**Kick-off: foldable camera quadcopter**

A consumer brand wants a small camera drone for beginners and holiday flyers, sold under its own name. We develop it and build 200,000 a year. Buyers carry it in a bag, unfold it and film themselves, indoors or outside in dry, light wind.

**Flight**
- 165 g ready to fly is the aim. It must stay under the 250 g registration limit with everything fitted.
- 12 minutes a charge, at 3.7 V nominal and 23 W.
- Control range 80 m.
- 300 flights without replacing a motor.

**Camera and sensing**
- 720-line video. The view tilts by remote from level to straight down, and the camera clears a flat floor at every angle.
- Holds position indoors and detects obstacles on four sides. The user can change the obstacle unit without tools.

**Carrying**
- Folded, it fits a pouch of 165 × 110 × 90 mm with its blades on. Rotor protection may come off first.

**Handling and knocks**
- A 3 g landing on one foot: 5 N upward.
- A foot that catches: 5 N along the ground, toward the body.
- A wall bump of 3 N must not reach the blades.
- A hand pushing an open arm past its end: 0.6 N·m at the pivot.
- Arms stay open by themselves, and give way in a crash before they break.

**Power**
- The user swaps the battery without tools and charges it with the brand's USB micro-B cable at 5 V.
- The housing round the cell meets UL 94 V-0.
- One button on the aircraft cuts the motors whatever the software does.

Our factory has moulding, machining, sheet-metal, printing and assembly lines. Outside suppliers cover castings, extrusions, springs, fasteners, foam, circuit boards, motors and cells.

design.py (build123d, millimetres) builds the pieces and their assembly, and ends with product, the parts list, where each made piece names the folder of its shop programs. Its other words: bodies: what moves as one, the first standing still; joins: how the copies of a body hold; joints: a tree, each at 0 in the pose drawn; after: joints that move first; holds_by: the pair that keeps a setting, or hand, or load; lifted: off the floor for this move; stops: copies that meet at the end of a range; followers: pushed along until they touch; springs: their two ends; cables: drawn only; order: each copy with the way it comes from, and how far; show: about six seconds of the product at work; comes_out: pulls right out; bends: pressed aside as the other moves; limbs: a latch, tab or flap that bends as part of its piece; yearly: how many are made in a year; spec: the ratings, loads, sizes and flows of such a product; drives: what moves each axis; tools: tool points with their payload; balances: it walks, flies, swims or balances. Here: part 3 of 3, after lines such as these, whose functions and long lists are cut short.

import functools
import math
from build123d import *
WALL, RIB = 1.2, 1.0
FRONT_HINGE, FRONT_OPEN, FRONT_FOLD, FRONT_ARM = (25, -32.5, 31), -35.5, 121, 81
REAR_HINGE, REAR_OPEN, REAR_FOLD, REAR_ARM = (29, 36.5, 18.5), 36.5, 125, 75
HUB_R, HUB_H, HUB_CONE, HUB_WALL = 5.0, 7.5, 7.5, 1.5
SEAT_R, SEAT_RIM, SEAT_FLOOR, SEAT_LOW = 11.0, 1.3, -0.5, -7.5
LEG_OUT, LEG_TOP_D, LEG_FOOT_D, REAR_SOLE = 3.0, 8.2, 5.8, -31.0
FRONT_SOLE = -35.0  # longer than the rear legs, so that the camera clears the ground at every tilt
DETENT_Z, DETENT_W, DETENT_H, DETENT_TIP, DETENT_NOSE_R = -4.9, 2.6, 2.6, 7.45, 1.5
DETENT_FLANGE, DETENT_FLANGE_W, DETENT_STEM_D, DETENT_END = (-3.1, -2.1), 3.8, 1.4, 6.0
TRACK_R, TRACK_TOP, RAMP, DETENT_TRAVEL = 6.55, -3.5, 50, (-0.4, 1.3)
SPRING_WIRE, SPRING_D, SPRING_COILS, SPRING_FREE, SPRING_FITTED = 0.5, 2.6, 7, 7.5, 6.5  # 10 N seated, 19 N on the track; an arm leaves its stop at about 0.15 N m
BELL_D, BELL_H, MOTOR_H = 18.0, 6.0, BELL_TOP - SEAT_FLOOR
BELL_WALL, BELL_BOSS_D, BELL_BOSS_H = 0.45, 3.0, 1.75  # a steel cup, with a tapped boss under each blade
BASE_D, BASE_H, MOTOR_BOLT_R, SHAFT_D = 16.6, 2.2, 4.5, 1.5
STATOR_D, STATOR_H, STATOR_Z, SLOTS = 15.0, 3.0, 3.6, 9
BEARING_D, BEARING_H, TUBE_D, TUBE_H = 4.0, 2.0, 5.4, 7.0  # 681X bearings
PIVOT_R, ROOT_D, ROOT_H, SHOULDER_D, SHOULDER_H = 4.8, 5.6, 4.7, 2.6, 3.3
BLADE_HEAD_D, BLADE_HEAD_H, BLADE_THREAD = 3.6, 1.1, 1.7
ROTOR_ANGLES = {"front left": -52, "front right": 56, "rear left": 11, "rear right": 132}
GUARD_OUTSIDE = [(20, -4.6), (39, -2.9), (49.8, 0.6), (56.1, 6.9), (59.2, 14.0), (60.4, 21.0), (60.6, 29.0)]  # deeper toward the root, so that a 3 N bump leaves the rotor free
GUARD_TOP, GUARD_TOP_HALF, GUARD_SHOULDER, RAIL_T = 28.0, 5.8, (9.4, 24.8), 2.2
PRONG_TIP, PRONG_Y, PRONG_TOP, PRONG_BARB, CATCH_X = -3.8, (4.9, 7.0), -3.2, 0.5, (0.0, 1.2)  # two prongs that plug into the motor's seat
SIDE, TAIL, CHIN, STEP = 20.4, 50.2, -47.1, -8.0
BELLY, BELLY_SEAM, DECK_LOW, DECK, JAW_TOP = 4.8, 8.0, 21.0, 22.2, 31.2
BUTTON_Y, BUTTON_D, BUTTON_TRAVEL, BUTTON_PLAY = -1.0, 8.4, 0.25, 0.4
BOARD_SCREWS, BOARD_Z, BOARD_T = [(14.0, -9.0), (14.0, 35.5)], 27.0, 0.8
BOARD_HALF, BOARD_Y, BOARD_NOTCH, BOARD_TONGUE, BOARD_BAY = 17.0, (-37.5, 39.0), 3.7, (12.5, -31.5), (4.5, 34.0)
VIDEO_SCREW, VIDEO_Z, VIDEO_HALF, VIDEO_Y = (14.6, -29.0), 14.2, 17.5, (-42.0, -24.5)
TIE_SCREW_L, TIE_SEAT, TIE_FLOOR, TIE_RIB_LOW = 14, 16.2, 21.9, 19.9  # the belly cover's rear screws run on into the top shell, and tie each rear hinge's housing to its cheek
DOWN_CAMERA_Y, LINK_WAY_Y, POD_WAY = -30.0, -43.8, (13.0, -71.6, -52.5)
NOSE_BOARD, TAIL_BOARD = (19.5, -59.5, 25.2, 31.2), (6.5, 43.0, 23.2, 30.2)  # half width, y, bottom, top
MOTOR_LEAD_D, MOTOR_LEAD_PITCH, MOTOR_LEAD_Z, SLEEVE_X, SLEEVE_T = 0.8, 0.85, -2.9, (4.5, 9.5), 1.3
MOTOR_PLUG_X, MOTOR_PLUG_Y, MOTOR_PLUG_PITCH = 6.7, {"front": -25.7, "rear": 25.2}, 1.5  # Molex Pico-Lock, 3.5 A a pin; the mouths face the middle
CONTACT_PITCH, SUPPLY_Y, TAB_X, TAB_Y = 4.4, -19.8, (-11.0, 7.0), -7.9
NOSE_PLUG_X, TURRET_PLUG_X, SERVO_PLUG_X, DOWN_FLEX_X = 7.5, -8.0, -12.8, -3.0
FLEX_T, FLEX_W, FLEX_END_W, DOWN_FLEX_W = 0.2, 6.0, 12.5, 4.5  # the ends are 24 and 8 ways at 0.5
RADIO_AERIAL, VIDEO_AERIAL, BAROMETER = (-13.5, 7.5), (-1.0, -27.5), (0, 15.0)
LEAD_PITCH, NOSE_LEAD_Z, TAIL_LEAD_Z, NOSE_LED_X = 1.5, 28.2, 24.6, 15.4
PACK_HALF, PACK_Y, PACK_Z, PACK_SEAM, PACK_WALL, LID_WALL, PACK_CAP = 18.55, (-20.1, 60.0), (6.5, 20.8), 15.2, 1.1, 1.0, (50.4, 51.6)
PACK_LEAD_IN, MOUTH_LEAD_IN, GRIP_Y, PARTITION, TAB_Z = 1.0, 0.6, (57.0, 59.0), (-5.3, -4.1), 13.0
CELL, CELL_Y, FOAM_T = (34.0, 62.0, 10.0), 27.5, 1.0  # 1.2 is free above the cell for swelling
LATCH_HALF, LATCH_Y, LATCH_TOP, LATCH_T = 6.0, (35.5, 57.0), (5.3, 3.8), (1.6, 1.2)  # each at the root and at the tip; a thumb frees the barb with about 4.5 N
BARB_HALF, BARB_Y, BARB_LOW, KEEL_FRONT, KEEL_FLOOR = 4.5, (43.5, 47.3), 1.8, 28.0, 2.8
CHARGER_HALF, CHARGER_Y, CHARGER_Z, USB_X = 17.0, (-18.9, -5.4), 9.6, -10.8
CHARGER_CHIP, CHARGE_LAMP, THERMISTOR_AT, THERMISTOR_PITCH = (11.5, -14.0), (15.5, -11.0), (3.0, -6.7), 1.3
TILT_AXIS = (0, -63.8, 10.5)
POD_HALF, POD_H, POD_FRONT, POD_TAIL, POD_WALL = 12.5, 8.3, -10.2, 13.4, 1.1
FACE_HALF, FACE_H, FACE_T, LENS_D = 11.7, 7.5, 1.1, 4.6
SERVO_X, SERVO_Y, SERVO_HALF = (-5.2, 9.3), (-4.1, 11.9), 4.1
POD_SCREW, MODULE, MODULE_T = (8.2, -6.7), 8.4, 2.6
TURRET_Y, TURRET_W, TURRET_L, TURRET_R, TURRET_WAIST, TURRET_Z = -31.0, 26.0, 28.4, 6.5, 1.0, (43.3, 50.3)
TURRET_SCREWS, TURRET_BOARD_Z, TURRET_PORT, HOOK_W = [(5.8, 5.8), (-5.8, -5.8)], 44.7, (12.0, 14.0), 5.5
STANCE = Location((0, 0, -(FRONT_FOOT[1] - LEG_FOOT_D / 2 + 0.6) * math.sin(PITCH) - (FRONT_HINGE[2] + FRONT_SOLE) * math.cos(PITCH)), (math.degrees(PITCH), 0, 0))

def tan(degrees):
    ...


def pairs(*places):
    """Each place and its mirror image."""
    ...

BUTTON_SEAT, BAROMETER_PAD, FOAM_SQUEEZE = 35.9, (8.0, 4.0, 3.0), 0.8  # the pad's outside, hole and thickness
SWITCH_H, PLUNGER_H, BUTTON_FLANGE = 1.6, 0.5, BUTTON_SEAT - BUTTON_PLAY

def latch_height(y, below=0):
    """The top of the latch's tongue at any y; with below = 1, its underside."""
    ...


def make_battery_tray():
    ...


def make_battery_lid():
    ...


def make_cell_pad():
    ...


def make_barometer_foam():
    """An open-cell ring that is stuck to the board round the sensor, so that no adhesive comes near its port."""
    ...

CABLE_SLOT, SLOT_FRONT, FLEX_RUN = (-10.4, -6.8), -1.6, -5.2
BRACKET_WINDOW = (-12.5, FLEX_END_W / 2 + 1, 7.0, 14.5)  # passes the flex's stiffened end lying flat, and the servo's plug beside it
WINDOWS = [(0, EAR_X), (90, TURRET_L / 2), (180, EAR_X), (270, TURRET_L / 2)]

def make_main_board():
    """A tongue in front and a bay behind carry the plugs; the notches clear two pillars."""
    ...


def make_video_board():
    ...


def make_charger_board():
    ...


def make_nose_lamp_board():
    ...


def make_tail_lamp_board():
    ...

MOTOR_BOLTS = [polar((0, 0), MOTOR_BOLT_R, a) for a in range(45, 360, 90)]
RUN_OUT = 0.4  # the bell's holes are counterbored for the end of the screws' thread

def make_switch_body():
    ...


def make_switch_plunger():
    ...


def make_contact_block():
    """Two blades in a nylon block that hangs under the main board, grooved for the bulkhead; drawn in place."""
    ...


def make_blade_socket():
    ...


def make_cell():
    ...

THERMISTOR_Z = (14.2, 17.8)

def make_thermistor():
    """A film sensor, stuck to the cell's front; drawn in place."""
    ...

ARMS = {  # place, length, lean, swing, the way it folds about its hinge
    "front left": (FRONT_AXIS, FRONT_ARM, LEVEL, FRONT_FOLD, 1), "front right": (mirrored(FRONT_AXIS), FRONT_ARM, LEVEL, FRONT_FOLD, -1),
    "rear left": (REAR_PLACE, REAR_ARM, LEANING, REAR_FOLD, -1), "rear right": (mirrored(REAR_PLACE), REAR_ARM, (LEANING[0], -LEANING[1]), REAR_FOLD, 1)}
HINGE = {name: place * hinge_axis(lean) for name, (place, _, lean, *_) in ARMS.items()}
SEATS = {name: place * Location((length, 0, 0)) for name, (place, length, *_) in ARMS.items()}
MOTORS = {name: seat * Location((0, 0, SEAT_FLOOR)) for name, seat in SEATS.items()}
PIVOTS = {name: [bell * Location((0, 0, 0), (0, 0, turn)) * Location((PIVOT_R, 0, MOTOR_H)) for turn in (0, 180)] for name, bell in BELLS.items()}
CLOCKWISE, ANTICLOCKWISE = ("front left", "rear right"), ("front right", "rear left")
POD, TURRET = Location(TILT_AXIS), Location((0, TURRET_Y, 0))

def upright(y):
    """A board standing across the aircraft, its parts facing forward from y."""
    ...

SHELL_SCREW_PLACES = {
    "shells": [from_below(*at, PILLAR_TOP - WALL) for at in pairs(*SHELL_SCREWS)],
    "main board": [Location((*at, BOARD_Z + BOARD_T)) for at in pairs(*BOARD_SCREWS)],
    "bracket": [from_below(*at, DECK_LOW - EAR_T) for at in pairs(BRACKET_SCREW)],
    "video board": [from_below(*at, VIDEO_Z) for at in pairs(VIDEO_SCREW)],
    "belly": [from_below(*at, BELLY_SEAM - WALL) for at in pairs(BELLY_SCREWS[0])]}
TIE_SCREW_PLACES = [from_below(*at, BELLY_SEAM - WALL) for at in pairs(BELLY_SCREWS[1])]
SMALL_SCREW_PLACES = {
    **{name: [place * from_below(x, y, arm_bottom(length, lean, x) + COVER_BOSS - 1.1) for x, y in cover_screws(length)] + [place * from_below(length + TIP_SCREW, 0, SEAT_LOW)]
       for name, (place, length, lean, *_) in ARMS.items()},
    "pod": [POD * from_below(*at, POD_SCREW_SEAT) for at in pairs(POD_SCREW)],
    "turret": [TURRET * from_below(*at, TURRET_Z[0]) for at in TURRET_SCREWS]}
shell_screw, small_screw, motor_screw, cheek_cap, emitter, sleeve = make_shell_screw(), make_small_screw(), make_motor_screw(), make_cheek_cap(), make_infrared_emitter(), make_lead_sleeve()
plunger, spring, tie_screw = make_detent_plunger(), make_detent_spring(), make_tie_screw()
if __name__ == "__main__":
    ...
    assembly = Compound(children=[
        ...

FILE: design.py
        STANCE * Location((0, 0, BOARD_Z)) * make_main_board(),  # Main board-1
        STANCE * Location((0, BUTTON_Y, BOARD_Z + BOARD_T)) * make_switch_body(),  # Power switch-1
        STANCE * Location((0, BUTTON_Y, BOARD_Z + BOARD_T)) * make_switch_plunger(),  # Switch plunger-1
        STANCE * Location((*BAROMETER, BOARD_Z + BOARD_T)) * make_barometer_foam(),  # Barometer foam-1
        STANCE * Location((0, 0, VIDEO_Z)) * make_video_board(),  # Video board-1
        STANCE * upright(NOSE_BOARD[1]) * make_nose_lamp_board(),  # Nose lamp board-1
        STANCE * Location((0, TAIL_BOARD[1], 0), (0, 0, 180)) * upright(-BOARD_T) * make_tail_lamp_board(),  # Tail lamp board-1
        STANCE * make_contact_block(),  # Contact block-1
        STANCE * make_battery_tray(),  # Battery tray-1
        STANCE * make_battery_lid(),  # Battery lid-1
        STANCE * Location((0, CELL_Y, PACK_Z[0] + PACK_WALL)) * make_cell_pad(),  # Cell pad-1
        STANCE * Location((0, CELL_Y, PACK_Z[0] + PACK_WALL + FOAM_T)) * make_cell(),  # Cell-1
        STANCE * make_thermistor(),  # Thermistor-1
        STANCE * Location((0, 0, CHARGER_Z)) * make_charger_board(),  # Charger board-1
        STANCE * make_blade_socket(),  # Blade socket-1
        *[STANCE * place * shell_screw for places in SHELL_SCREW_PLACES.values() for place in places],  # Shell screw
        *[STANCE * place * tie_screw for place in TIE_SCREW_PLACES],  # Tie screw
        *[STANCE * place * small_screw for places in SMALL_SCREW_PLACES.values() for place in places],  # Small screw
    ])


# ---------------------------------------------------------------- the product

def at(point, place=Location()):
    return [round(v, 3) for v in (STANCE * place * Location(tuple(point))).position]


def way(direction, place=Location()):
    tip, tail = ((STANCE * place * Location(tuple(p))).position for p in (direction, (0, 0, 0)))
    return [round(v, 5) for v in (tip - tail).normalized()]


def numbered(piece, groups):
    """The copies' names for each group of places, in the assembly's order."""
    numbers = iter(range(1, 100))
    return {name: [f"{piece}-{next(numbers)}" for _ in places] for name, places in groups.items()}


UP, DOWN, FORE, AFT, LEFT, RIGHT = (way(v) for v in ((0, 0, 1), (0, 0, -1), (0, -1, 0), (0, 1, 0), (1, 0, 0), (-1, 0, 0)))
SHELL_SCREW, SMALL_SCREW = numbered("Shell screw", SHELL_SCREW_PLACES), numbered("Small screw", SMALL_SCREW_PLACES)
MOTOR_SCREW, BEARING = numbered("Motor screw", {n: MOTOR_BOLTS for n in ARMS}), numbered("Motor bearing", PIVOTS)
BLADE_SCREW = numbered("Blade screw", PIVOTS)
BLADE = {**numbered("Blade CW", {n: PIVOTS[n] for n in CLOCKWISE}), **numbered("Blade CCW", {n: PIVOTS[n] for n in ANTICLOCKWISE})}
BEAM = dict(zip(ARMS, ("Front arm-1", "Front arm-2", "Rear left arm-1", "Rear right arm-1")))
COVER = dict(zip(ARMS, ("Front arm cover-1", "Front arm cover-2", "Rear left cover-1", "Rear right cover-1")))
NUMBER = {name: k + 1 for k, name in enumerate(ARMS)}
STATOR = {n: [f"Motor base-{k}", f"Motor stator-{k}", f"Motor winding-{k}", *BEARING[n]] for n, k in NUMBER.items()}
ROTOR = {n: [f"Motor bell-{k}", f"Motor magnets-{k}", f"Motor clip-{k}"] for n, k in NUMBER.items()}
EMITTERS = [f"Infrared emitter-{k + 1}" for k in range(len(WINDOWS))]
PACK = ["Battery tray-1", "Battery lid-1", "Cell pad-1", "Cell-1", "Thermistor-1", "Charger board-1", "Blade socket-1"]
BLADE_SWING, LATCH_LIFT = (-133, 134), 7.2
SPIN, GUARD_AWAY = {n: 360 if n in ANTICLOCKWISE else -360 for n in ARMS}, {n: 40 if "front" in n else 90 for n in ARMS}
BLACK, GLOSS = "#262626 plastic", "#181818 plastic"
MOTOR, SERVO, SWITCH = "brushless outrunner motor 1503, 4500 rpm/V, 3.7 V 4 A, 0.15 ohm, 12 poles, magnets N35", "micro servo 2 g, 3.7 V 0.2 A, 20 N mm", "tact switch 5.2 x 5.2, 1.6 N, 12 V 50 mA"


def made(folder, material, finish, **more):
    return {"folder": folder, "material": material, "finish": finish, **more}


def tapped(places, top, bottom):
    return [{"male": False, "d": 1.6, "pitch": 0.35, "from": [*p, top], "to": [*p, bottom]} for p in places]


def laid_together(name, turns=0):
    """Both blades side by side, so that they point forward once the arm is folded."""
    sign = 1 if "left" in name else -1
    across_arm = ARMS[name][0].orientation.Z + (98 if "rear" in name else -90) * sign - ROTOR_ANGLES[name]
    return {f"{name} rotor": round((across_arm + 180) % 360 - 180, 1) + turns * SPIN[name], f"{name} blade 1": -90 * sign, f"{name} blade 2": 90 * sign}


def stowed(name):
    """What is done before this arm folds: the guards come off, the rear blades are laid together, and the rear arm goes first."""
    rear = name.replace("front", "rear")
    return {**{f"{n} guard": GUARD_AWAY[n] for n in ARMS}, **laid_together(rear), **({} if name == rear else {f"{rear} fold": REAR_FOLD})}


def put(copies, direction=None, travel=20):
    copies = [copies] if isinstance(copies, str) else list(copies)
    return {"put": copies, "from": direction, "travel": travel} if direction else {"put": copies}

def arm_steps(name):
    k = NUMBER[name]
    detent = {"group": f"{name} detent", "steps": [put(f"Detent plunger-{k}"), put(f"Detent spring-{k}", way((1, 0, 0), HINGE[name]))]}
    cover = {"group": f"{name} cover", "steps": [put(COVER[name]), detent, put(f"@{name} detent", UP)]}
    return [{"group": name, "steps": [put(BEAM[name]), put(STATOR[name] + ROTOR[name], UP), put(MOTOR_SCREW[name], DOWN), put(f"Lead sleeve-{k}", DOWN),
                                      cover, put(f"@{name} cover", DOWN), put(SMALL_SCREW[name], DOWN)]},
            put("@" + name, way((0, 0, 1), HINGE[name]), 50)]


def lead(d, colour, corners):
    """A wire along corners (body, place), each rounded to a little over three diameters."""
    places = [Vector(place) for _, place in corners]
    ways = [(b - a).normalized() for a, b in zip(places, places[1:])]
    through = [(corners[0][0], places[0], ways[0])]
    for (body, _), place, before, after in zip(corners[1:], places[1:], ways, ways[1:]):
        reach = 3.25 * d * tan(before.get_angle(after) / 2)
        through += [(body, place - before * reach, before), (body, place + after * reach, after)]
    through.append((corners[-1][0], places[-1], ways[-1]))
    return {"d": d, "finish": f"{colour} rubber", "through": [[body, at(place), way(direction)] for body, place, direction in through]}


def on(body, *points, place=Location()):
    return [(body, (place * Location(point)).position) for point in points]


def motor_leads(name):
    """Down through the seat, round the cover's bosses, up the hub's bore, out through the socket's notch, and over the main board in a slack loop to the plug.
    The crimped ends go into the plug's housing once they are through the arm."""
    end, side = name.split()
    (place, length, lean, *_), hinge = ARMS[f"{end} left"], HINGE[f"{end} left"]
    low, high, turn = BOARD_Z + BOARD_T + 1.0, BOARD_Z + BOARD_T + 6.3, MOTOR_PLUG_X - 4
    leads = []
    for k, passing, colour in zip((-1, 0, 1), (-2.6, 2.45, 3.35), ("red", "black", "blue")):
        y, row = MOTOR_LEAD_PITCH * k, MOTOR_PLUG_Y[end] + MOTOR_PLUG_PITCH * k
        corners = on(f"{name} arm", (length - 6.3, y, SEAT_FLOOR + STATOR_Z - 1.1), (length - 6.3, y, -3.9), (length - 14.5, passing, -3.9), (23, passing, 16 * lean[0] - 4.3), place=place)
        corners += on(f"{name} arm", (10, y, MOTOR_LEAD_Z), (0.8, y, MOTOR_LEAD_Z), place=hinge) + on("frame", (0.8, y, 2.4), place=hinge)
        if end == "front":
            corners += on("frame", (-6.5, y, 2.4), place=hinge)
        else:
            corners += on("frame", (SIDE + 2.5, 32 + 1.05 * k, DECK - 1.9), (SIDE, 30.6 + 1.3 * k, DECK + 1.2), (BOARD_HALF + 0.65, row + 3.4, DECK + 3), (BOARD_HALF + 0.65, row + 1.5, low + 0.6))
        corners += on("frame", (13.5, row, high), (turn, row, high), (turn, row, low), (MOTOR_PLUG_X, row, low))
        leads.append(lead(MOTOR_LEAD_D, colour, [(body, (p.X if side == "left" else -p.X, p.Y, p.Z)) for body, p in corners]))
    return leads


def ribbon(colours, route):
    """Wires side by side; route gives the corners of the wire that lies k pitches from the middle."""
    return [lead(0.6, colour, route(k - (len(colours) - 1) / 2)) for k, colour in enumerate(colours)]


def flex(route):
    """A flat flex, drawn as its middle and its two edges; route gives the corners of the line that lies k half widths from the middle."""
    return [lead(FLEX_T, "orange", route(k)) for k in (-1, 0, 1)]


MAIN_PLUG_Z, VIDEO_PLUG_Z, SERVO_PLUG_Z, FLEX_Z = BOARD_Z + BOARD_T + 1.5, VIDEO_Z + BOARD_T + 1.5, VIDEO_Z - 1.5, VIDEO_Z - 0.9
LOOP_Y, TILT_Z, CELL_FRONT, DOWN_FLEX_Z = BOARD_Y[0] - 4, TILT_AXIS[2], CELL_Y - CELL[1] / 2, BELLY + WALL + MODULE_T - 0.2

# Rails: VBAT, 3.0 to 4.2 V, from the cell (20 A) through a 30 A fuse, the protection (it opens at 23 A or more) and 20 A blade contacts to the main board: 7 A in hover, 16.5 A at most, 20 uA when off.
#   VSW is VBAT behind the power switch: 4 x 3.8 A for the drives, and 1 A for video board, servo and lamps.
#   +3V0 (0.3 A) goes on and off with VSW, and feeds the controllers, sensors, radio and turret. The video board makes +3V3 (0.5 A, behind a step-up to 4 V), +2V8 and +1V2 for its controller and the cameras.
#   The pack charges at 0.5 A from 5 V on its own USB socket, while the thermistor on the cell is under 45 C.
# Motors: each has a sensorless three-phase bridge on the main board, and three 26 AWG leads through its arm to a keyed plug. They have no brake or encoder.
#   A warm motor's loop has 0.31 ohm with its leads and bridge. A shunt in each bridge lets its controller hold the current to 3.8 A (3.1 A rms in each 5 A switch pair and 3.5 A pin), and a blocked rotor is switched off.
# Servo: three wires to the video board. Cameras: a flex each to the video board, which has four wires to the main board.
# Turret: three wires. Lamps: two wires each, switched on the main board. Motion sensor, barometer and power switch sit on the main board.
# Stop: the power button toggles a flip-flop that cuts VSW and +3V0, and with them the drives, whatever the firmware does. The hand controller's stop key opens all bridges.
# A lost link or a flat pack stops nothing in the air: the aircraft holds its attitude, levels the camera, sinks at 0.5 m/s by the barometer, and stops its motors once it has landed.
CABLES = [
    *[wire for name in ARMS for wire in motor_leads(name)],
    *[lead(0.3, colour, on("battery", (x, CELL_FRONT, TAB_Z), (x, TAB_Y + 1.7, TAB_Z), (x, TAB_Y + 1.7, CHARGER_Z + BOARD_T + 0.15), (x, TAB_Y - 1, CHARGER_Z + BOARD_T + 0.15))) for x, colour in zip(TAB_X, ("black", "red"))],
    *[lead(0.3, "white", on("battery", *[(THERMISTOR_AT[0] + s * THERMISTOR_PITCH / 2, y, z) for y, z in (
        (CELL_FRONT - 0.25, THERMISTOR_Z[0]), (CELL_FRONT - 0.25, TAB_Z), (THERMISTOR_AT[1], TAB_Z), (THERMISTOR_AT[1], CHARGER_Z + BOARD_T))])) for s in (1, -1)],
    *ribbon(("red", "black", "white", "yellow"), lambda k: on("frame", (k, VIDEO_Y[0], VIDEO_PLUG_Z), (k, LINK_WAY_Y - 0.8, VIDEO_PLUG_Z), (k, LINK_WAY_Y - 0.8, MAIN_PLUG_Z), (k, BOARD_Y[0], MAIN_PLUG_Z))),
    # a loop in the turret's lead lets it be pulled off and unplugged from outside
    *ribbon(("red", "black", "white"), lambda k: on("frame", *[(k, TURRET_Y, z) for z in (TURRET_BOARD_Z - 2.9, MAIN_PLUG_Z + 4.3)],
                                                    *[(TURRET_PLUG_X + k, y, z) for y, z in ((LOOP_Y - 11, MAIN_PLUG_Z + 4.3), (LOOP_Y - 11, MAIN_PLUG_Z), (BOARD_Y[0], MAIN_PLUG_Z))])),
    *ribbon(("red", "black"), lambda k: on("frame", *[(NOSE_PLUG_X + k, y, z) for y, z in ((BOARD_Y[0], MAIN_PLUG_Z), (LOOP_Y, MAIN_PLUG_Z), (-47, MAIN_PLUG_Z + 3))],
                                           *[(NOSE_PLUG_X + k * LEAD_PITCH, y, NOSE_LEAD_Z) for y in (-54, NOSE_BOARD[1] + BOARD_T)])),
    *ribbon(("black", "red"), lambda k: on("frame", *[(k, BOARD_BAY[1] + y, MAIN_PLUG_Z) for y in (0, 3.5)], *[(k * LEAD_PITCH, TAIL_BOARD[1] - y, TAIL_LEAD_Z) for y in (3.5, 0)])),
    *ribbon(("orange", "red", "brown"), lambda k: on("camera", (SERVO_X[0], 0.65 * k, 0), place=POD) + on("frame", (-9.05 + 0.65 * k, 0.65 * k, 0), place=POD)
            + on("frame", (-9.05 + 0.65 * k, CHIN - 0.5, TILT_Z), (SERVO_PLUG_X + k, VIDEO_Y[0] - 2.2, SERVO_PLUG_Z), (SERVO_PLUG_X + k, VIDEO_Y[0], SERVO_PLUG_Z))),
    # the front camera's flex runs straight aft on the centre line; as the pod tilts, its slack rises in a loop between pod and bracket
    *flex(lambda k: on("camera", *[(k * FLEX_W / 2, y, z) for y, z in ((SERVO_Y[0] - 0.5, -MODULE / 2), (SERVO_Y[0] - 0.5, FLEX_RUN), (SLOT_FRONT, FLEX_RUN))], place=POD)
          + on("frame", (k * FLEX_W / 2, CHIN - 3.6, TILT_Z + FLEX_RUN), (k * FLEX_W / 2, CHIN - 1.6, BRACKET_WINDOW[2] + 0.8),
               (k * FLEX_END_W / 2, VIDEO_Y[0] - 2.6, FLEX_Z), (k * FLEX_END_W / 2, VIDEO_Y[0], FLEX_Z))),
    # the downward camera's flex is 50 long and lies in two folds, so that it is plugged with the belly cover well off
    *flex(lambda k: on("frame", *[(x, DOWN_CAMERA_Y + k * DOWN_FLEX_W / 2, z) for x, z in (
        (-MODULE / 2, DOWN_FLEX_Z), (-11.5, DOWN_FLEX_Z), (-11.5, 10.8), (11.5, 10.8), (11.5, FLEX_Z), (DOWN_FLEX_X, FLEX_Z))])),
    # quarter-wave aerials; the radio's is the bare last 31 mm of a coaxial lead, and points away from the main board into the nose
    lead(0.8, "grey", on("frame", (*RADIO_AERIAL, MAIN_PLUG_Z), (-10.8, -3, 31.2), (-10.8, -21, 31.2), (-13, BOARD_Y[0], 31.6), (-21, -67.5, 32.0))),
    lead(0.6, "grey", on("frame", (*VIDEO_AERIAL, VIDEO_Z + BOARD_T), (*VIDEO_AERIAL, 19.5), (-16.5, -34.5, 19.5), (-16.5, -41.5, 19.5))),
]

product = {
    "name": "Folding camera quadcopter",
    "yearly": 200000,
    "pieces": {
        "Lower shell": made("lower_shell", "ABS", BLACK),
        "Top shell": made("top_shell", "ABS", "#333333 plastic"),
        "Belly cover": made("belly_cover", "ABS", BLACK),
        "Nose lens": made("nose_lens", "PC", "#c9c4c4 plastic"),
        "Tail lens": made("tail_lens", "PC", "#8a1410 plastic"),
        "Button": made("button", "ABS", "#333333 plastic"),
        "Front arm": made("front_arm", "ABS", BLACK),
        "Front arm cover": made("front_arm_cover", "ABS", BLACK),
        "Rear left arm": made("rear_left_arm", "ABS", BLACK),
        "Rear right arm": made("rear_right_arm", "ABS", BLACK),
        "Rear left cover": made("rear_left_cover", "ABS", BLACK),
        "Rear right cover": made("rear_right_cover", "ABS", BLACK),
        "Detent plunger": made("detent_plunger", "acetal (POM)", BLACK),
        "Detent spring": made("detent_spring", "spring steel", "steel"),
        "Guard": made("guard", "ABS", BLACK, flexible=True),  # the springs are its two prongs, 1.55 thick at their necks, and not its rails
        "Blade CW": made("blade_cw", "PA6", "#383838 plastic"),
        "Blade CCW": made("blade_ccw", "PA6", "#383838 plastic"),
        "Blade screw": made("blade_screw", "cold-heading steel C10C", "blackened steel", threads=[{"male": True, "d": 1.6, "pitch": 0.35, "from": [0, 0, -0.35], "to": [0, 0, -BLADE_THREAD]}]),
        "Camera bracket": made("camera_bracket", "ABS", GLOSS),
        "Cheek cap": made("cheek_cap", "ABS", BLACK),
        "Pod top": made("pod_top", "ABS", GLOSS),
        "Pod bottom": made("pod_bottom", "ABS", GLOSS),
        "Faceplate": made("faceplate", "PC", "#2e2e2e plastic"),
        "Turret base": made("turret_base", "ABS", GLOSS),
        "Turret cap": made("turret_cap", "ABS", BLACK),
        "Battery tray": made("battery_tray", "ABS V0", BLACK),
        "Battery lid": made("battery_lid", "ABS V0", BLACK),
        "Cell pad": made("cell_pad", "foam", "dark grey foam"),
        "Barometer foam": made("barometer_foam", "foam", "dark grey foam"),
        "Turret board": made("turret_board", "FR4", "black plastic"),
        **{name: made(name.lower().replace(" ", "_"), "FR4", "green plastic") for name in ("Main board", "Video board", "Charger board", "Nose lamp board", "Tail lamp board")},
        "Motor base": {"bought": MOTOR, "material": "aluminium", "finish": "black paint", "grams": 1.4, "threads": tapped(MOTOR_BOLTS, 0, BASE_H)},
        "Motor stator": {"bought": MOTOR, "material": "electrical steel", "finish": "steel", "grams": 1.9},
        "Motor winding": {"bought": MOTOR, "material": "copper", "finish": "copper", "grams": 1.2},
        "Motor bearing": {"bought": MOTOR, "material": "steel", "finish": "steel", "grams": 0.12},
        "Motor bell": {"bought": MOTOR, "material": "steel", "finish": "nickel", "grams": 2.8, "threads": tapped(pairs((PIVOT_R, 0)), MOTOR_H - RUN_OUT, MOTOR_H - BELL_BOSS_H)},
        "Motor magnets": {"bought": MOTOR, "material": "neodymium", "finish": "nickel", "grams": 0.6},
        "Motor clip": {"bought": MOTOR, "material": "steel", "finish": "steel", "grams": 0.01},
        "Lead sleeve": {"bought": "heat-shrink sleeve 2.4 mm", "material": "PVC", "finish": "black rubber", "grams": 0.02},
        "Servo case": {"bought": SERVO, "material": "ABS", "finish": "blue plastic", "grams": 1.9},
        "Servo output": {"bought": SERVO, "material": "acetal (POM)", "finish": "white plastic", "grams": 0.1},
        "Front camera": {"bought": "camera module 1280 x 720 with JPEG encoder, 120 degree lens, 2.8 V, 24-way flex 6 wide", "material": "PC", "finish": "#b9b9b9 plastic", "grams": 0.7},
        "Downward camera": {"bought": "camera module 640 x 480, serial, 3.3 V, 8-way flex 50 long", "material": "PC", "finish": GLOSS, "grams": 0.5},
        "Infrared emitter": {"bought": "infrared LED 3 mm 940 nm, 20 mA 0.03 W, right-angle", "material": "epoxy", "finish": "#3a3a48 plastic", "grams": 0.1},
        "Infrared receiver": {"bought": "infrared receiver 38 kHz, 3 V 0.002 W, top view", "material": "epoxy", "finish": GLOSS, "grams": 0.25},
        "Power switch": {"bought": SWITCH, "material": "PA6", "finish": "steel", "grams": 0.1},
        "Switch plunger": {"bought": SWITCH, "material": "brass", "finish": "brass", "grams": 0.02},
        "Contact block": {"bought": "battery blade plug, right-angle, for boards, 2 poles, 20 A", "material": "PA6", "finish": "black plastic", "grams": 1.3},
        "Blade socket": {"bought": "battery blade socket, 2 poles, 20 A", "material": "PA6", "finish": "black plastic", "grams": 0.6},
        "Cell": {"bought": "lithium polymer pouch cell 103462, 3.7 V 2000 mAh 10C", "material": "aluminium", "finish": "aluminium", "grams": 41},
        "Thermistor": {"bought": "film thermistor NTC 10 k, B 3950", "material": "PET", "finish": "orange plastic", "grams": 0.02},
        "Shell screw": {"bought": "TAPPING 1.7x5", "finish": "blackened steel"},
        "Tie screw": {"bought": f"TAPPING 1.7x{TIE_SCREW_L}", "finish": "blackened steel"},
        "Small screw": {"bought": "TAPPING 1.4x5", "finish": "blackened steel"},
        "Motor screw": {"bought": "ISO7045 M1.6x3"},
    },
    "bodies": {
        "frame": ["Lower shell-1"],
        **{f"{n} arm": [BEAM[n], COVER[n], f"Lead sleeve-{NUMBER[n]}", f"Detent spring-{NUMBER[n]}", *STATOR[n], *MOTOR_SCREW[n], *SMALL_SCREW[n]] for n in ARMS},
        **{f"{n} detent": [f"Detent plunger-{k}"] for n, k in NUMBER.items()},
        **{f"{n} guard": [f"Guard-{k}"] for n, k in NUMBER.items()},
        **{f"{n} rotor": ROTOR[n] + BLADE_SCREW[n] for n in ARMS},
        **{f"{n} blade {k + 1}": [BLADE[n][k]] for n in ARMS for k in (0, 1)},
        "camera": ["Pod top-1", "Pod bottom-1", "Faceplate-1", "Front camera-1", "Servo case-1", *SMALL_SCREW["pod"]],
        "battery": PACK,
        "button": ["Button-1"],
        "switch": ["Switch plunger-1"],
    },
    "joins": [
        ["Faceplate-1", "Pod top-1", "glue"], ["Front camera-1", "Pod bottom-1", "glue"], ["Downward camera-1", "Belly cover-1", "glue"], ["Tail lens-1", "Top shell-1", "glue"],
        ["Cheek cap-1", "Camera bracket-1", "glue"], ["Cheek cap-2", "Camera bracket-1", "glue"],
        ["Turret base-1", "Top shell-1", "snap"],  # a plug-in head: its hooks let go at about 7 N
        *[[copy, "Turret board-1", "solder"] for copy in (*EMITTERS, "Infrared receiver-1")], ["Power switch-1", "Main board-1", "solder"], ["Contact block-1", "Main board-1", "solder"], ["Barometer foam-1", "Main board-1", "glue"],
        ["Blade socket-1", "Charger board-1", "solder"], ["Cell pad-1", "Battery tray-1", "glue"], ["Cell-1", "Cell pad-1", "glue"], ["Thermistor-1", "Cell-1", "glue"],
        ["Battery lid-1", "Battery tray-1", "weld"],
        # thread lock, of a kind that does not crack plastics
        *[[screw, f"Motor bell-{k}", "glue"] for n, k in NUMBER.items() for screw in BLADE_SCREW[n]], *[[screw, f"Motor base-{k}", "glue"] for n, k in NUMBER.items() for screw in MOTOR_SCREW[n]],
    ],
    "joints": [
        *[{"name": f"{n} fold", "type": "hinge", "on": "frame", "moves": f"{n} arm", "at": at((0, 0, -HUB_H / 2), HINGE[n]), "axis": way((0, 0, turn), HINGE[n]), "range": [0, swing],
           "after": stowed(n), "holds_by": [f"Detent plunger-{NUMBER[n]}", "Lower shell-1"], "lifted": True} for n, (_, _, _, swing, turn) in ARMS.items()],
        *[{"name": f"{n} detent", "type": "slide", "on": f"{n} arm", "moves": f"{n} detent", "at": at((0, 0, DETENT_Z), HINGE[n]), "axis": way((1, 0, 0), HINGE[n]), "range": list(DETENT_TRAVEL)} for n in ARMS],
        *[{"name": f"{n} guard", "type": "slide", "on": f"{n} arm", "moves": f"{n} guard", "at": at((0, 0, PRONG_TOP), SEATS[n]), "axis": way((1, 0, 0), SEATS[n]), "range": [0, GUARD_AWAY[n]], "comes_out": True,
           "holds_by": [f"Guard-{NUMBER[n]}", BEAM[n]]} for n in ARMS],
        *[{"name": f"{n} rotor", "type": "hinge", "on": f"{n} arm", "moves": f"{n} rotor", "at": at((0, 0, TUBE_H / 2), MOTORS[n]), "axis": UP} for n in ARMS],
        *[{"name": f"{n} blade {k + 1}", "type": "hinge", "on": f"{n} rotor", "moves": f"{n} blade {k + 1}", "at": at((0, 0, SHOULDER_H / 2), PIVOTS[n][k]), "axis": UP,
           "range": list(BLADE_SWING) if n in ANTICLOCKWISE else [-BLADE_SWING[1], -BLADE_SWING[0]], "holds_by": "load"} for n in ARMS for k in (0, 1)],
        {"name": "camera tilt", "type": "hinge", "on": "frame", "moves": "camera", "at": at(TILT_AXIS), "axis": LEFT, "range": [0, 90]},
        {"name": "battery", "type": "slide", "on": "frame", "moves": "battery", "at": at((0, 15, 14)), "axis": AFT, "range": [0, 74], "comes_out": True, "after": {"latch": LATCH_LIFT},
         "holds_by": ["Battery tray-1", "Belly cover-1"]},
        {"name": "button", "type": "slide", "on": "frame", "moves": "button", "at": at((0, BUTTON_Y, BUTTON_SEAT)), "axis": DOWN, "range": [-BUTTON_PLAY, BUTTON_TRAVEL], "holds_by": "hand"},
        {"name": "switch", "type": "slide", "on": "frame", "moves": "switch", "at": at((0, BUTTON_Y, BOARD_Z + BOARD_T + SWITCH_H)), "axis": DOWN, "range": [0, BUTTON_TRAVEL]},
    ],
    "followers": [
        *[{"joint": f"{n} detent", "between": [f"Detent plunger-{k}", "Lower shell-1"], "toward": -1} for n, k in NUMBER.items()],
        {"joint": "switch", "between": ["Switch plunger-1", "Button-1"], "toward": -1},
    ],
    "springs": [{"copy": f"Detent spring-{k}", "from": [f"{n} detent", at((DETENT_FLANGE[1], 0, DETENT_Z), HINGE[n])], "to": [f"{n} arm", at((DETENT_FLANGE[1] + SPRING_FITTED, 0, DETENT_Z), HINGE[n])]}
                for n, k in NUMBER.items()],
    # A guard's prongs close as it is pushed on or pulled off.
    "bends": [[f"Guard-{k}", BEAM[n]] for n, k in NUMBER.items()],
    # A thumb lifts the latch.
    "limbs": [
        {"name": "latch", "of": "Battery tray-1", "box": [[-LATCH_HALF - 0.5, LATCH_Y[0] + 0.3, BARB_LOW - 1], [LATCH_HALF + 0.5, LATCH_Y[1] + 1, LATCH_TOP[0] + 0.3]],
         "at": at((0, LATCH_Y[0] + 0.3, latch_height(LATCH_Y[0], 0.5))), "axis": LEFT, "range": [0, LATCH_LIFT]},
    ],
    "stops": [
        *[{"joint": f"{n} fold", "at": 0, "between": [BEAM[n], "Lower shell-1"]} for n in ARMS],
        {"joint": "battery", "at": 0, "between": ["Battery tray-1", "Contact block-1"]},
        {"joint": "button", "at": -BUTTON_PLAY, "between": ["Button-1", "Top shell-1"]}, {"joint": "switch", "at": BUTTON_TRAVEL, "between": ["Switch plunger-1", "Power switch-1"]},
    ],
    "drives": [
        # 2.1 mN m per ampere. Hover takes 4 mN m at 9,400 rpm; a full pack gives 12,000 rpm at 3.4 A, which lifts 1.6 times the weight.
        *[{"joint": f"{n} rotor", "by": [f"Motor stator-{k}", f"Motor bell-{k}"], "rated": 0.006, "peak": 0.008, "speed": 72000} for n, k in NUMBER.items()],
        {"joint": "camera tilt", "by": ["Servo output-1", "Servo case-1"], "rated": 0.01, "peak": 0.02, "speed": 90},
    ],
    "tools": [{"on": "Front camera-1", "at": at((0, POD_FRONT - FACE_T, 0), POD), "payload_kg": 0}],
    "balances": True,
    "cables": CABLES,
    "order": [
        put("Lower shell-1"), put(["Nose lamp board-1", "Tail lamp board-1"], UP), put("Nose lens-1", UP),
        {"group": "camera", "steps": [put("Pod bottom-1"), put(["Servo case-1", "Servo output-1"], UP), put("Front camera-1", UP), put("Pod top-1", UP), put(SMALL_SCREW["pod"], DOWN),
                                      put("Faceplate-1", FORE), put("Camera bracket-1", AFT, 40), put("Cheek cap-1", LEFT), put("Cheek cap-2", RIGHT)]},
        # The video board goes in first, so that the flex and the servo's plug are pushed straight in from the open front.
        put("Video board-1", DOWN), put(SHELL_SCREW["video board"], DOWN), put("@camera", FORE, 40), put(SHELL_SCREW["bracket"], DOWN),
        *[step for n in reversed(ARMS) for step in arm_steps(n)],
        {"group": "main board", "steps": [put("Main board-1"), put(["Power switch-1", "Switch plunger-1"], UP), put("Barometer foam-1", UP), put("Contact block-1", DOWN)]},
        put("@main board", UP, 30), put(SHELL_SCREW["main board"], UP), put("Button-1", UP),
        {"group": "top", "steps": [put("Top shell-1"), put("Tail lens-1", DOWN)]},
        put("@top", UP, 40), put(SHELL_SCREW["shells"], DOWN, 30),
        {"group": "belly", "steps": [put("Belly cover-1"), put("Downward camera-1", UP)]},
        put("@belly", DOWN), put(SHELL_SCREW["belly"] + ["Tie screw-1", "Tie screw-2"], DOWN),
        {"group": "turret", "steps": [put("Turret base-1"), put("Turret board-1", UP), put([*EMITTERS, "Infrared receiver-1"], UP), put("Turret cap-1", UP), put(SMALL_SCREW["turret"], DOWN)]},
        put("@turret", UP),
        put([copy for n in ARMS for copy in BLADE[n]], UP, 25), put([copy for n in ARMS for copy in BLADE_SCREW[n]], UP),
        *[put(f"Guard-{k}", way((1, 0, 0), SEATS[n])) for n, k in NUMBER.items()],
        {"group": "pack", "steps": [put("Battery tray-1"), put("Cell pad-1", UP), put("Cell-1", UP), put("Charger board-1", UP), put("Blade socket-1", UP), put("Thermistor-1", FORE, 3), put("Battery lid-1", UP)]},
        put("@pack", AFT, 85),
    ],
    "show": [
        {"move": {"button": BUTTON_TRAVEL}, "seconds": 0.2}, {"move": {"button": 0}, "light": True, "seconds": 0.2},
        {"move": {**{f"{n} rotor": 4 * SPIN[n] for n in ARMS}, "camera tilt": 90}, "seconds": 1.8, "steady": True},
        {"move": {**{f"{n} rotor": laid_together(n, 8)[f"{n} rotor"] for n in ARMS}, "camera tilt": 0}, "seconds": 1.8, "steady": True},
        {"move": {f"{n} guard": GUARD_AWAY[n] for n in ARMS}, "seconds": 0.6},
        {"move": {joint: value for n in ARMS for joint, value in laid_together(n, 8).items()}, "seconds": 0.5},
        {"move": {"rear left fold": REAR_FOLD, "rear right fold": REAR_FOLD}, "seconds": 0.9},
        {"move": {"front left fold": FRONT_FOLD, "front right fold": FRONT_FOLD}, "seconds": 0.9},
    ],
    # Loads: a landing at 3 g on one leg, a foot that catches, a bump on a guard, and a hand that presses an arm on against its stop.
    "spec": {"grams": 165, "volts": 3.7, "watts": 23, "run_hours": 0.2,
             "loads": [*[{"on": COVER[n], "newtons": 5, "way": UP, "at": at((LEG_OUT, 0, sole), SEATS[n])} for n, sole in (("front left", FRONT_SOLE), ("rear left", REAR_SOLE))],
                       {"on": COVER["front left"], "newtons": 5, "way": way((-1, 0, 0), SEATS["front left"]), "at": at((LEG_OUT, 0, FRONT_SOLE), SEATS["front left"])},
                       {"on": "Guard-1", "newtons": 3, "way": way((-1, 0, 0), SEATS["front left"]), "at": at((GUARD_OUTSIDE[-1][0], 0, GUARD_TOP - 1), SEATS["front left"])},
                       *[{"joint": f"{n} fold", "newton_metres": 0.6} for n in ("front left", "rear left")]]},
}
